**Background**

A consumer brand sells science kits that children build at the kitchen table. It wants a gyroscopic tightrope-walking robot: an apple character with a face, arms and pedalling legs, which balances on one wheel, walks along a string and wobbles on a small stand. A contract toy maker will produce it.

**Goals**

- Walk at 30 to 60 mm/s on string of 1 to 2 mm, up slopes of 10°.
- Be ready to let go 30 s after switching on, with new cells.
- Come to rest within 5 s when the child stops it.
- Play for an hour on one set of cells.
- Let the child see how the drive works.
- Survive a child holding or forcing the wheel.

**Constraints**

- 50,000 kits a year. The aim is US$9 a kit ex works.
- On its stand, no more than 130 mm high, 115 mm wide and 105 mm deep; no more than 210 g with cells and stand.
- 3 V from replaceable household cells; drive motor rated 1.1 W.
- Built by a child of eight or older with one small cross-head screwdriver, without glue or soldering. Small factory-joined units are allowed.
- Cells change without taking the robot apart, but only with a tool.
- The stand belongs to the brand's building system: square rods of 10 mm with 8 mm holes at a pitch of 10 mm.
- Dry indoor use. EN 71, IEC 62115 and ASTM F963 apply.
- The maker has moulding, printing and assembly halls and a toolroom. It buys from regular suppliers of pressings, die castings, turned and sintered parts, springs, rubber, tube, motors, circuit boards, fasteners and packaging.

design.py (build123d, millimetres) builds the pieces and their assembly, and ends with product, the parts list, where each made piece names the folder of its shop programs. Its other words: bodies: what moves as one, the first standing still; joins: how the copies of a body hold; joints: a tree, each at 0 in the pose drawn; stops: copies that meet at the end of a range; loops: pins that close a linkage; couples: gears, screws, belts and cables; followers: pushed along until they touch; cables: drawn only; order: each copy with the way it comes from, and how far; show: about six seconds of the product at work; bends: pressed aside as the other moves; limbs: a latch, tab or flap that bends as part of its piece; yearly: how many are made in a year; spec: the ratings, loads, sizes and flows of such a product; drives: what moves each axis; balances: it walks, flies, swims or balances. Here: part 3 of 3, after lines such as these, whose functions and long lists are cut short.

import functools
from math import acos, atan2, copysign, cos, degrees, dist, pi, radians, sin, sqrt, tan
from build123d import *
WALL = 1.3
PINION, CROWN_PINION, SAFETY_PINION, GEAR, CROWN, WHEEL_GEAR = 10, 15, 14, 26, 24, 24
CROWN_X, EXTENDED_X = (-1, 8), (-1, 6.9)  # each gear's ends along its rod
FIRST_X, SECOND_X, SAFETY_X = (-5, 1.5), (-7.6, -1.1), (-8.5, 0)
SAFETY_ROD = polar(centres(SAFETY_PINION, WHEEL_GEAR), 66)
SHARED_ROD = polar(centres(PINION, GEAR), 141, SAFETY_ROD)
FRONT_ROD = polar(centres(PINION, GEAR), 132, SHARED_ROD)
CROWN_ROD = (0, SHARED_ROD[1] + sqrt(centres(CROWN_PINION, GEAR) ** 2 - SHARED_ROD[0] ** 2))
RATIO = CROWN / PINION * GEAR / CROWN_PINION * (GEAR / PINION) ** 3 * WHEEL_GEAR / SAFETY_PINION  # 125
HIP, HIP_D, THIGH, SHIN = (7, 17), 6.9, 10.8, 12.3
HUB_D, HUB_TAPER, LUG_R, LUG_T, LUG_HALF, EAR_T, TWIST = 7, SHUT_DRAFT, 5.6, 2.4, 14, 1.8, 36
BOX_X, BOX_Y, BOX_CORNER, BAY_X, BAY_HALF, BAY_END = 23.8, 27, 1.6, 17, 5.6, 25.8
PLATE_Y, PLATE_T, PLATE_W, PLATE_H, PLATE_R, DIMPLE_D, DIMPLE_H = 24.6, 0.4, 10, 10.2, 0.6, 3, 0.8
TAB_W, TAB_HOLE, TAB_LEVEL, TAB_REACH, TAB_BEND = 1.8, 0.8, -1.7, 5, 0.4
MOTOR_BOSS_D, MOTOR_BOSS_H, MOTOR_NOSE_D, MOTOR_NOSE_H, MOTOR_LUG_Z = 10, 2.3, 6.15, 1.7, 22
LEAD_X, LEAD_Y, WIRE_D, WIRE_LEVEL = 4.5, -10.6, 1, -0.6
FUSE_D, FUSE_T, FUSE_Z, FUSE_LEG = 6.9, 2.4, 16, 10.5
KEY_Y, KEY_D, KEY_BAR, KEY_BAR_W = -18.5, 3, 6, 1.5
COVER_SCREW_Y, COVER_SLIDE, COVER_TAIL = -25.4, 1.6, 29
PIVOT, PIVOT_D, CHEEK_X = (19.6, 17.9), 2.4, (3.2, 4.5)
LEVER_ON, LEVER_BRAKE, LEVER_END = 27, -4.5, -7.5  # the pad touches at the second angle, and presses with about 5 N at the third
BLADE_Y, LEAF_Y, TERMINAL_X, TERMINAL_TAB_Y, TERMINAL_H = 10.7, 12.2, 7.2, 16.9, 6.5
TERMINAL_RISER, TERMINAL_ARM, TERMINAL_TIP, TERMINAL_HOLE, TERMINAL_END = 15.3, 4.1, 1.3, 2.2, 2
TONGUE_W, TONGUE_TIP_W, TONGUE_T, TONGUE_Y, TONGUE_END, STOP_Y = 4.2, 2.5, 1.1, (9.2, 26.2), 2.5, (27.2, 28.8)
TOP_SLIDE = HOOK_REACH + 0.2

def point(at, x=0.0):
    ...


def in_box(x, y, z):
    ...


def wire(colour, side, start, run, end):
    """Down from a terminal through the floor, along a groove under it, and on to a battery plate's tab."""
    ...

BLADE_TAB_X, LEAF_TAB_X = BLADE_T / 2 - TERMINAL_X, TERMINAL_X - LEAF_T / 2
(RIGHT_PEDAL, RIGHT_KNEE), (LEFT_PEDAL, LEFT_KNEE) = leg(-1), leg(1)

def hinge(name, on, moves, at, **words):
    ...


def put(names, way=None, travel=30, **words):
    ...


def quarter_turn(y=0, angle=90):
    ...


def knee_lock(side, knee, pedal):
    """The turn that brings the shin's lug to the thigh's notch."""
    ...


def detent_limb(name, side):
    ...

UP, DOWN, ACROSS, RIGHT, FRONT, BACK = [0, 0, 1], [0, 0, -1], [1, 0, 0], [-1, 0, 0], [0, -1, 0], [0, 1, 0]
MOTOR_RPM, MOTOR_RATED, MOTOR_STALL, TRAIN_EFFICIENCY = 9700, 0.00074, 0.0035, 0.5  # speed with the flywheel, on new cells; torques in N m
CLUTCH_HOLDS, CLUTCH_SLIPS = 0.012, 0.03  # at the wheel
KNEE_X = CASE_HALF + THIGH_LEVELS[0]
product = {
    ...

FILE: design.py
    "bodies": {
        "stand": ["Cross rod-1", "Long rod-1", "Long rod-2", "Peg-1", "Peg-2", "Peg-3", "Peg-4"],
        "chassis": [f"{name}-{k + 1}" for name, count in {
            "Battery box": 1, "Brake pad": 1, "Motor can": 1, "Fuse": 1, "Plus plate": 2, "Minus plate": 2, "Battery spring": 2, "Cell": 2, "Long sleeve": 4, "Switch blade": 1,
            "Switch leaf": 1, "Short sleeve": 2, "Wire retainer": 1, "Motor cover": 1, "Cover key": 1, "Battery cover": 1, "Cover screw": 1, "Base": 1,
            "Right case": 1, "Left case": 1, "Gear rod": 4, "Shell bottom": 1, "Lower band": 1, "Upper band": 1, "Shell top": 1, "Right arm": 1, "Left arm": 1,
            "Glasses": 1, "Nose": 1, "Stem": 1, "Leaf": 1, "Stem lock": 1}.items() for k in range(count)] + ["Screw-4", "Screw-5"],
        "flywheel": ["Motor rotor-1", "Motor hub-1", "Flywheel carrier-1", "Flywheel washer-1", "Flywheel washer-2", "Flywheel guard-1", "Screw-1", "Screw-2", "Screw-3"],
        "crown gear": ["Crown gear-1"],
        "extended gear": ["Extended gear-1"],
        "first gear": ["Double gear-1"],
        "second gear": ["Double gear-2"],
        "safety gear": ["Safety gear-1", "Safety pinion-1"],
        "wheel": ["Pedal shaft-1", "Toothed wheel-1", "Plain wheel-1", "Pedal crank-1", "Screw-6"],
        "right thigh": ["Right thigh-1"],
        "left thigh": ["Left thigh-1"],
        "right shin": ["Right shin-1"],
        "left shin": ["Left shin-1"],
        "lever": ["Switch lever-1"],
    },
    "joins": [
        *(["Peg-%d" % k, "Cross rod-1", "press"] for k in (1, 2, 3, 4)),
        *(["Peg-%d" % k, "Long rod-%d" % k, "press"] for k in (1, 2)),
        ["Brake pad-1", "Battery box-1", "snap"],
        ["Wire retainer-1", "Battery box-1", "snap"],
        ["Motor hub-1", "Motor rotor-1", "press"],
        ["Motor can-1", "Battery box-1", "press"],
        ["Flywheel carrier-1", "Motor hub-1", "press"],
        *(["Flywheel washer-%d" % k, "Flywheel carrier-1", "press"] for k in (1, 2)),
        ["Plain wheel-1", "Toothed wheel-1", "press"],
        ["Fuse-1", "Motor can-1", "solder"],
        *(["Battery spring-%d" % k, "Minus plate-%d" % k, "press"] for k in (1, 2)),
        *(["Long sleeve-%d" % (k + 1), plate, "press"] for k, plate in enumerate(("Minus plate-1", "Plus plate-1", "Plus plate-2", "Minus plate-2"))),
        ["Short sleeve-1", "Switch blade-1", "press"],
        ["Short sleeve-2", "Switch leaf-1", "press"],
        ["Motor cover-1", "Battery box-1", "snap"],
        ["Base-1", "Battery box-1", "snap"],
        ["Lower band-1", "Base-1", "press"],
        ["Shell bottom-1", "Lower band-1", "press"],
        ["Upper band-1", "Lower band-1", "press"],
        ["Shell top-1", "Upper band-1", "snap"],
        ["Nose-1", "Upper band-1", "snap"],
        ["Stem lock-1", "Stem-1", "snap"],
        ["Right thigh-1", "Right case-1", "snap"],
        ["Left thigh-1", "Left case-1", "snap"],
    ],
    "joints": [
        hinge("wobble", "stand", "chassis", point((0, 0)), range=[-34, 34], lifts_off=True, holds_by="load"),
        hinge("wheel", "chassis", "wheel", point((0, 0))),
        hinge("safety gear", "chassis", "safety gear", point(SAFETY_ROD, sum(SAFETY_X) / 2)),
        hinge("second gear", "chassis", "second gear", point(SHARED_ROD, sum(SECOND_X) / 2)),
        hinge("first gear", "chassis", "first gear", point(FRONT_ROD, sum(FIRST_X) / 2)),
        hinge("extended gear", "chassis", "extended gear", point(SHARED_ROD, sum(EXTENDED_X) / 2)),
        hinge("crown gear", "chassis", "crown gear", point(CROWN_ROD, sum(CROWN_X) / 2)),
        hinge("flywheel", "chassis", "flywheel", in_box(0, 0, WALL), axis=UP),
        hinge("right hip", "chassis", "right thigh", point(HIP, -KNEE_X)),
        hinge("left hip", "chassis", "left thigh", point(HIP, KNEE_X)),
        hinge("right knee", "right thigh", "right shin", point(RIGHT_KNEE, -KNEE_X)),
        hinge("left knee", "left thigh", "left shin", point(LEFT_KNEE, KNEE_X)),
        # Past the pad's first touch the lever bends the tongue on to LEVER_END, where the box stops it; the range ends at the touch
        hinge("switch", "chassis", "lever", in_box(0, *PIVOT), range=[LEVER_BRAKE, LEVER_ON], holds_by=["right detent", "Switch lever-1"]),
    ],
    "stops": [{"joint": "switch", "at": LEVER_ON, "between": ["Switch lever-1", "Battery cover-1"]}],
    "loops": [{"between": ["right shin", "wheel"], "at": point(RIGHT_PEDAL, 1 - KNEE_X), "axis": ACROSS},
              {"between": ["left shin", "wheel"], "at": point(LEFT_PEDAL, KNEE_X - 1), "axis": ACROSS}],
    "couples": [
        {"follows": "safety gear", "drive": "wheel", "ratio": -WHEEL_GEAR / SAFETY_PINION, "between": ["Safety pinion-1", "Toothed wheel-1"]},
        {"follows": "second gear", "drive": "safety gear", "ratio": -GEAR / PINION, "between": ["Double gear-2", "Safety gear-1"]},
        {"follows": "first gear", "drive": "second gear", "ratio": -GEAR / PINION, "between": ["Double gear-1", "Double gear-2"]},
        {"follows": "extended gear", "drive": "first gear", "ratio": -GEAR / PINION, "between": ["Extended gear-1", "Double gear-1"]},
        {"follows": "crown gear", "drive": "extended gear", "ratio": -GEAR / CROWN_PINION, "between": ["Crown gear-1", "Extended gear-1"]},
        {"follows": "flywheel", "drive": "crown gear", "ratio": -CROWN / PINION, "between": ["Motor hub-1", "Crown gear-1"]},
    ],
    "limbs": [{"name": "brake", "of": "Battery box-1", "box": [[-TONGUE_W / 2 - 0.1, TONGUE_Y[0], -0.1], [TONGUE_W / 2 + 0.1, BOX_Y - 0.3, 5]],
               "at": in_box(0, TONGUE_Y[0], TONGUE_T / 2), "axis": RIGHT, "range": [0, 3], "with": ["Brake pad-1"]},
              detent_limb("right detent", -1), detent_limb("left detent", 1)],
    "followers": [{"joint": name, "between": [name, "Switch lever-1"], "toward": -1} for name in ("brake", "right detent", "left detent")],
    "bends": [["Switch leaf-1", "Switch lever-1"]],
    # The safety gear ratchets well under what motor and gears give. The brake is the pad on the flywheel, and holds only while a finger presses the lever
    "drives": [{"joint": "wheel", "by": ["Motor can-1", "Motor rotor-1"], "speed": round(MOTOR_RPM * 6 / RATIO), "brake": True,
                "rated": min(CLUTCH_HOLDS, MOTOR_RATED * RATIO * TRAIN_EFFICIENCY), "peak": min(CLUTCH_SLIPS, MOTOR_STALL * RATIO * TRAIN_EFFICIENCY)}],
    # One rail: two AAA cells in series, 3 V, 0.35 A running. No board, sensor or encoder.
    # The loop has 2.1 ohm (motor 1.43, cells 0.4, fuse 0.14, plated springs 0.13): 1.4 A at the start. The fuse carries the run-up, and trips in a stall.
    # Left cell plus - red lead - motor - PTC fuse - black lead - right cell minus;
    # right cell plus - red wire - switch blade - switch leaf - black wire - left cell minus. The lever also works the brake.
    # Each bare end goes through its tab's hole and is wrapped round it, under a sleeve; the wires end at the tabs here
    "cables": [
        wire("red", 1, (LEAD_X, LEAD_Y, WALL + MOTOR_LUG_Z), 12, TAB_REACH - PLATE_Y - 0.3),
        wire("black", -1, (-LEAD_X, LEAD_Y, FUSE_Z - FUSE_LEG), 12, TAB_REACH - PLATE_Y - 0.3),
        wire("red", -1, (BLADE_TAB_X, TERMINAL_TAB_Y, WALL + TERMINAL_TIP + 0.3), 13.5, PLATE_Y - TAB_REACH + 0.3),
        wire("black", 1, (LEAF_TAB_X, TERMINAL_TAB_Y, WALL + TERMINAL_TIP + 0.3), 13.5, PLATE_Y - TAB_REACH + 0.3),
    ],
    "order": [
        put("Cross rod-1"),
        put("Peg-1", FRONT, 10), put("Peg-2", BACK, 10), put("Peg-3, Peg-4", UP, 10),
        put("Long rod-1", FRONT, 10), put("Long rod-2", BACK, 10),
        {"group": "robot", "steps": [  # the wires are laid before the sleeves and the retainer go on, and the plates' tabs bent after them
            put("Battery box-1"),
            put("Brake pad-1", DOWN, 10),
            {"group": "motor", "steps": [put("Motor can-1, Motor rotor-1"), put("Motor hub-1", DOWN, 20), put("Fuse-1", FRONT, 10)]},
            put("@motor", UP, 35),
            {"group": "right minus", "steps": [put("Minus plate-1"), put("Battery spring-1", BACK, 10)]},
            {"group": "left minus", "steps": [put("Minus plate-2"), put("Battery spring-2", FRONT, 10)]},
            put("@right minus", UP, 25), put("@left minus", UP, 25), put("Plus plate-1, Plus plate-2", UP, 25),
            put("Long sleeve-1, Long sleeve-3", path=[[0, 4, 0], [0, 0, -10]]), put("Long sleeve-2, Long sleeve-4", path=[[0, -3.2, 0], [0, 0, -10]]),
            {"group": "blade", "steps": [put("Switch blade-1"), put("Short sleeve-1", DOWN, 5)]},
            {"group": "leaf", "steps": [put("Switch leaf-1"), put("Short sleeve-2", DOWN, 5)]},
            put("@blade", UP), put("@leaf", UP),
            put("Wire retainer-1", DOWN, 20),
            put("Switch lever-1", UP),
            put("Motor cover-1", UP),
            put("Cover key-1", UP, 25, turn=quarter_turn(KEY_Y)),
            put("Flywheel carrier-1", DOWN, 20, turn=quarter_turn(angle=-TWIST)),
            put("Flywheel washer-1", DOWN, 20), put("Flywheel washer-2", DOWN, 20),
            put("Flywheel guard-1", DOWN, 20),
            put("Screw-1, Screw-2, Screw-3", DOWN, 15),
            {"group": "gearbox", "steps": [
                put("Base-1"),
                put("Right case-1", RIGHT),
                put("Gear rod-1, Gear rod-2, Gear rod-3, Gear rod-4", ACROSS, 40),
                {"group": "safety", "steps": [put("Safety gear-1"), put("Safety pinion-1", ACROSS, 10)]},
                put("@safety", ACROSS, 40), put("Double gear-2", ACROSS, 40), put("Double gear-1", ACROSS, 40),
                put("Crown gear-1", ACROSS, 40), put("Extended gear-1", ACROSS, 40),
                put("Pedal shaft-1", RIGHT, 35),
                {"group": "rope wheel", "steps": [put("Toothed wheel-1"), put("Plain wheel-1", ACROSS, 10)]},
                put("@rope wheel", ACROSS, 40),
                put("Left case-1", ACROSS),
                put("Screw-4, Screw-5", ACROSS, 25),
                put("Pedal crank-1", ACROSS, 20), put("Screw-6", ACROSS, 15),
            ]},
            put("@gearbox", DOWN),
            {"group": "right leg", "steps": [put("Right thigh-1"), put("Right shin-1", ACROSS, 10, turn=knee_lock(-1, RIGHT_KNEE, RIGHT_PEDAL))]},
            {"group": "left leg", "steps": [put("Left thigh-1"), put("Left shin-1", RIGHT, 10, turn=knee_lock(1, LEFT_KNEE, LEFT_PEDAL))]},
            put("@right leg", RIGHT, 20), put("@left leg", ACROSS, 20),
            put("Lower band-1", DOWN, 65),
            put("Right arm-1", path=[[0, 0, -3], [-20, 0, 0]]), put("Left arm-1", path=[[0, 0, -3], [20, 0, 0]]),
            put("Shell bottom-1", DOWN, 45),
            put("Upper band-1", UP),
            put("Cell-1, Cell-2", UP),  # through the upper band, as at every change of cells
            put("Battery cover-1", path=[[0, -COVER_SLIDE, 0], [0, 0, 25]]),
            put("Cover screw-1", UP, 20, lead=0.6, at=[0, COVER_SCREW_Y, 0]),
            {"group": "lid", "steps": [
                put("Shell top-1"),
                {"group": "stalk", "steps": [put("Stem-1"), put("Leaf-1", path=[[0, 0, -1.3], [-12, 0, 0]])]},
                put("@stalk", UP, 15),
                put("Stem lock-1", DOWN, 20, turn=quarter_turn()),
            ]},
            put("@lid", path=[[0, -TOP_SLIDE, 0], [0, 0, 20]]),
            put("Glasses-1", FRONT, 10),
            put("Nose-1", FRONT, 10),
        ]},
        put("@robot", UP, 20),
    ],
    "show": [
        {"move": {"switch": LEVER_ON}, "seconds": 0.5},
        {"move": {"wheel": 360, "wobble": 6}, "seconds": 1.2, "steady": True},
        {"move": {"wheel": 720, "wobble": -6}, "seconds": 1.2, "steady": True},
        {"move": {"wheel": 1080, "wobble": 6}, "seconds": 1.2, "steady": True},
        {"move": {"wheel": 1440, "wobble": 0}, "seconds": 1.2, "steady": True},
        {"move": {"switch": LEVER_BRAKE}, "seconds": 0.5},
        {"move": {"switch": 0}, "seconds": 0.3},
    ],
    "spec": {"grams": 170, "volts": 3, "watts": 1.1},
}
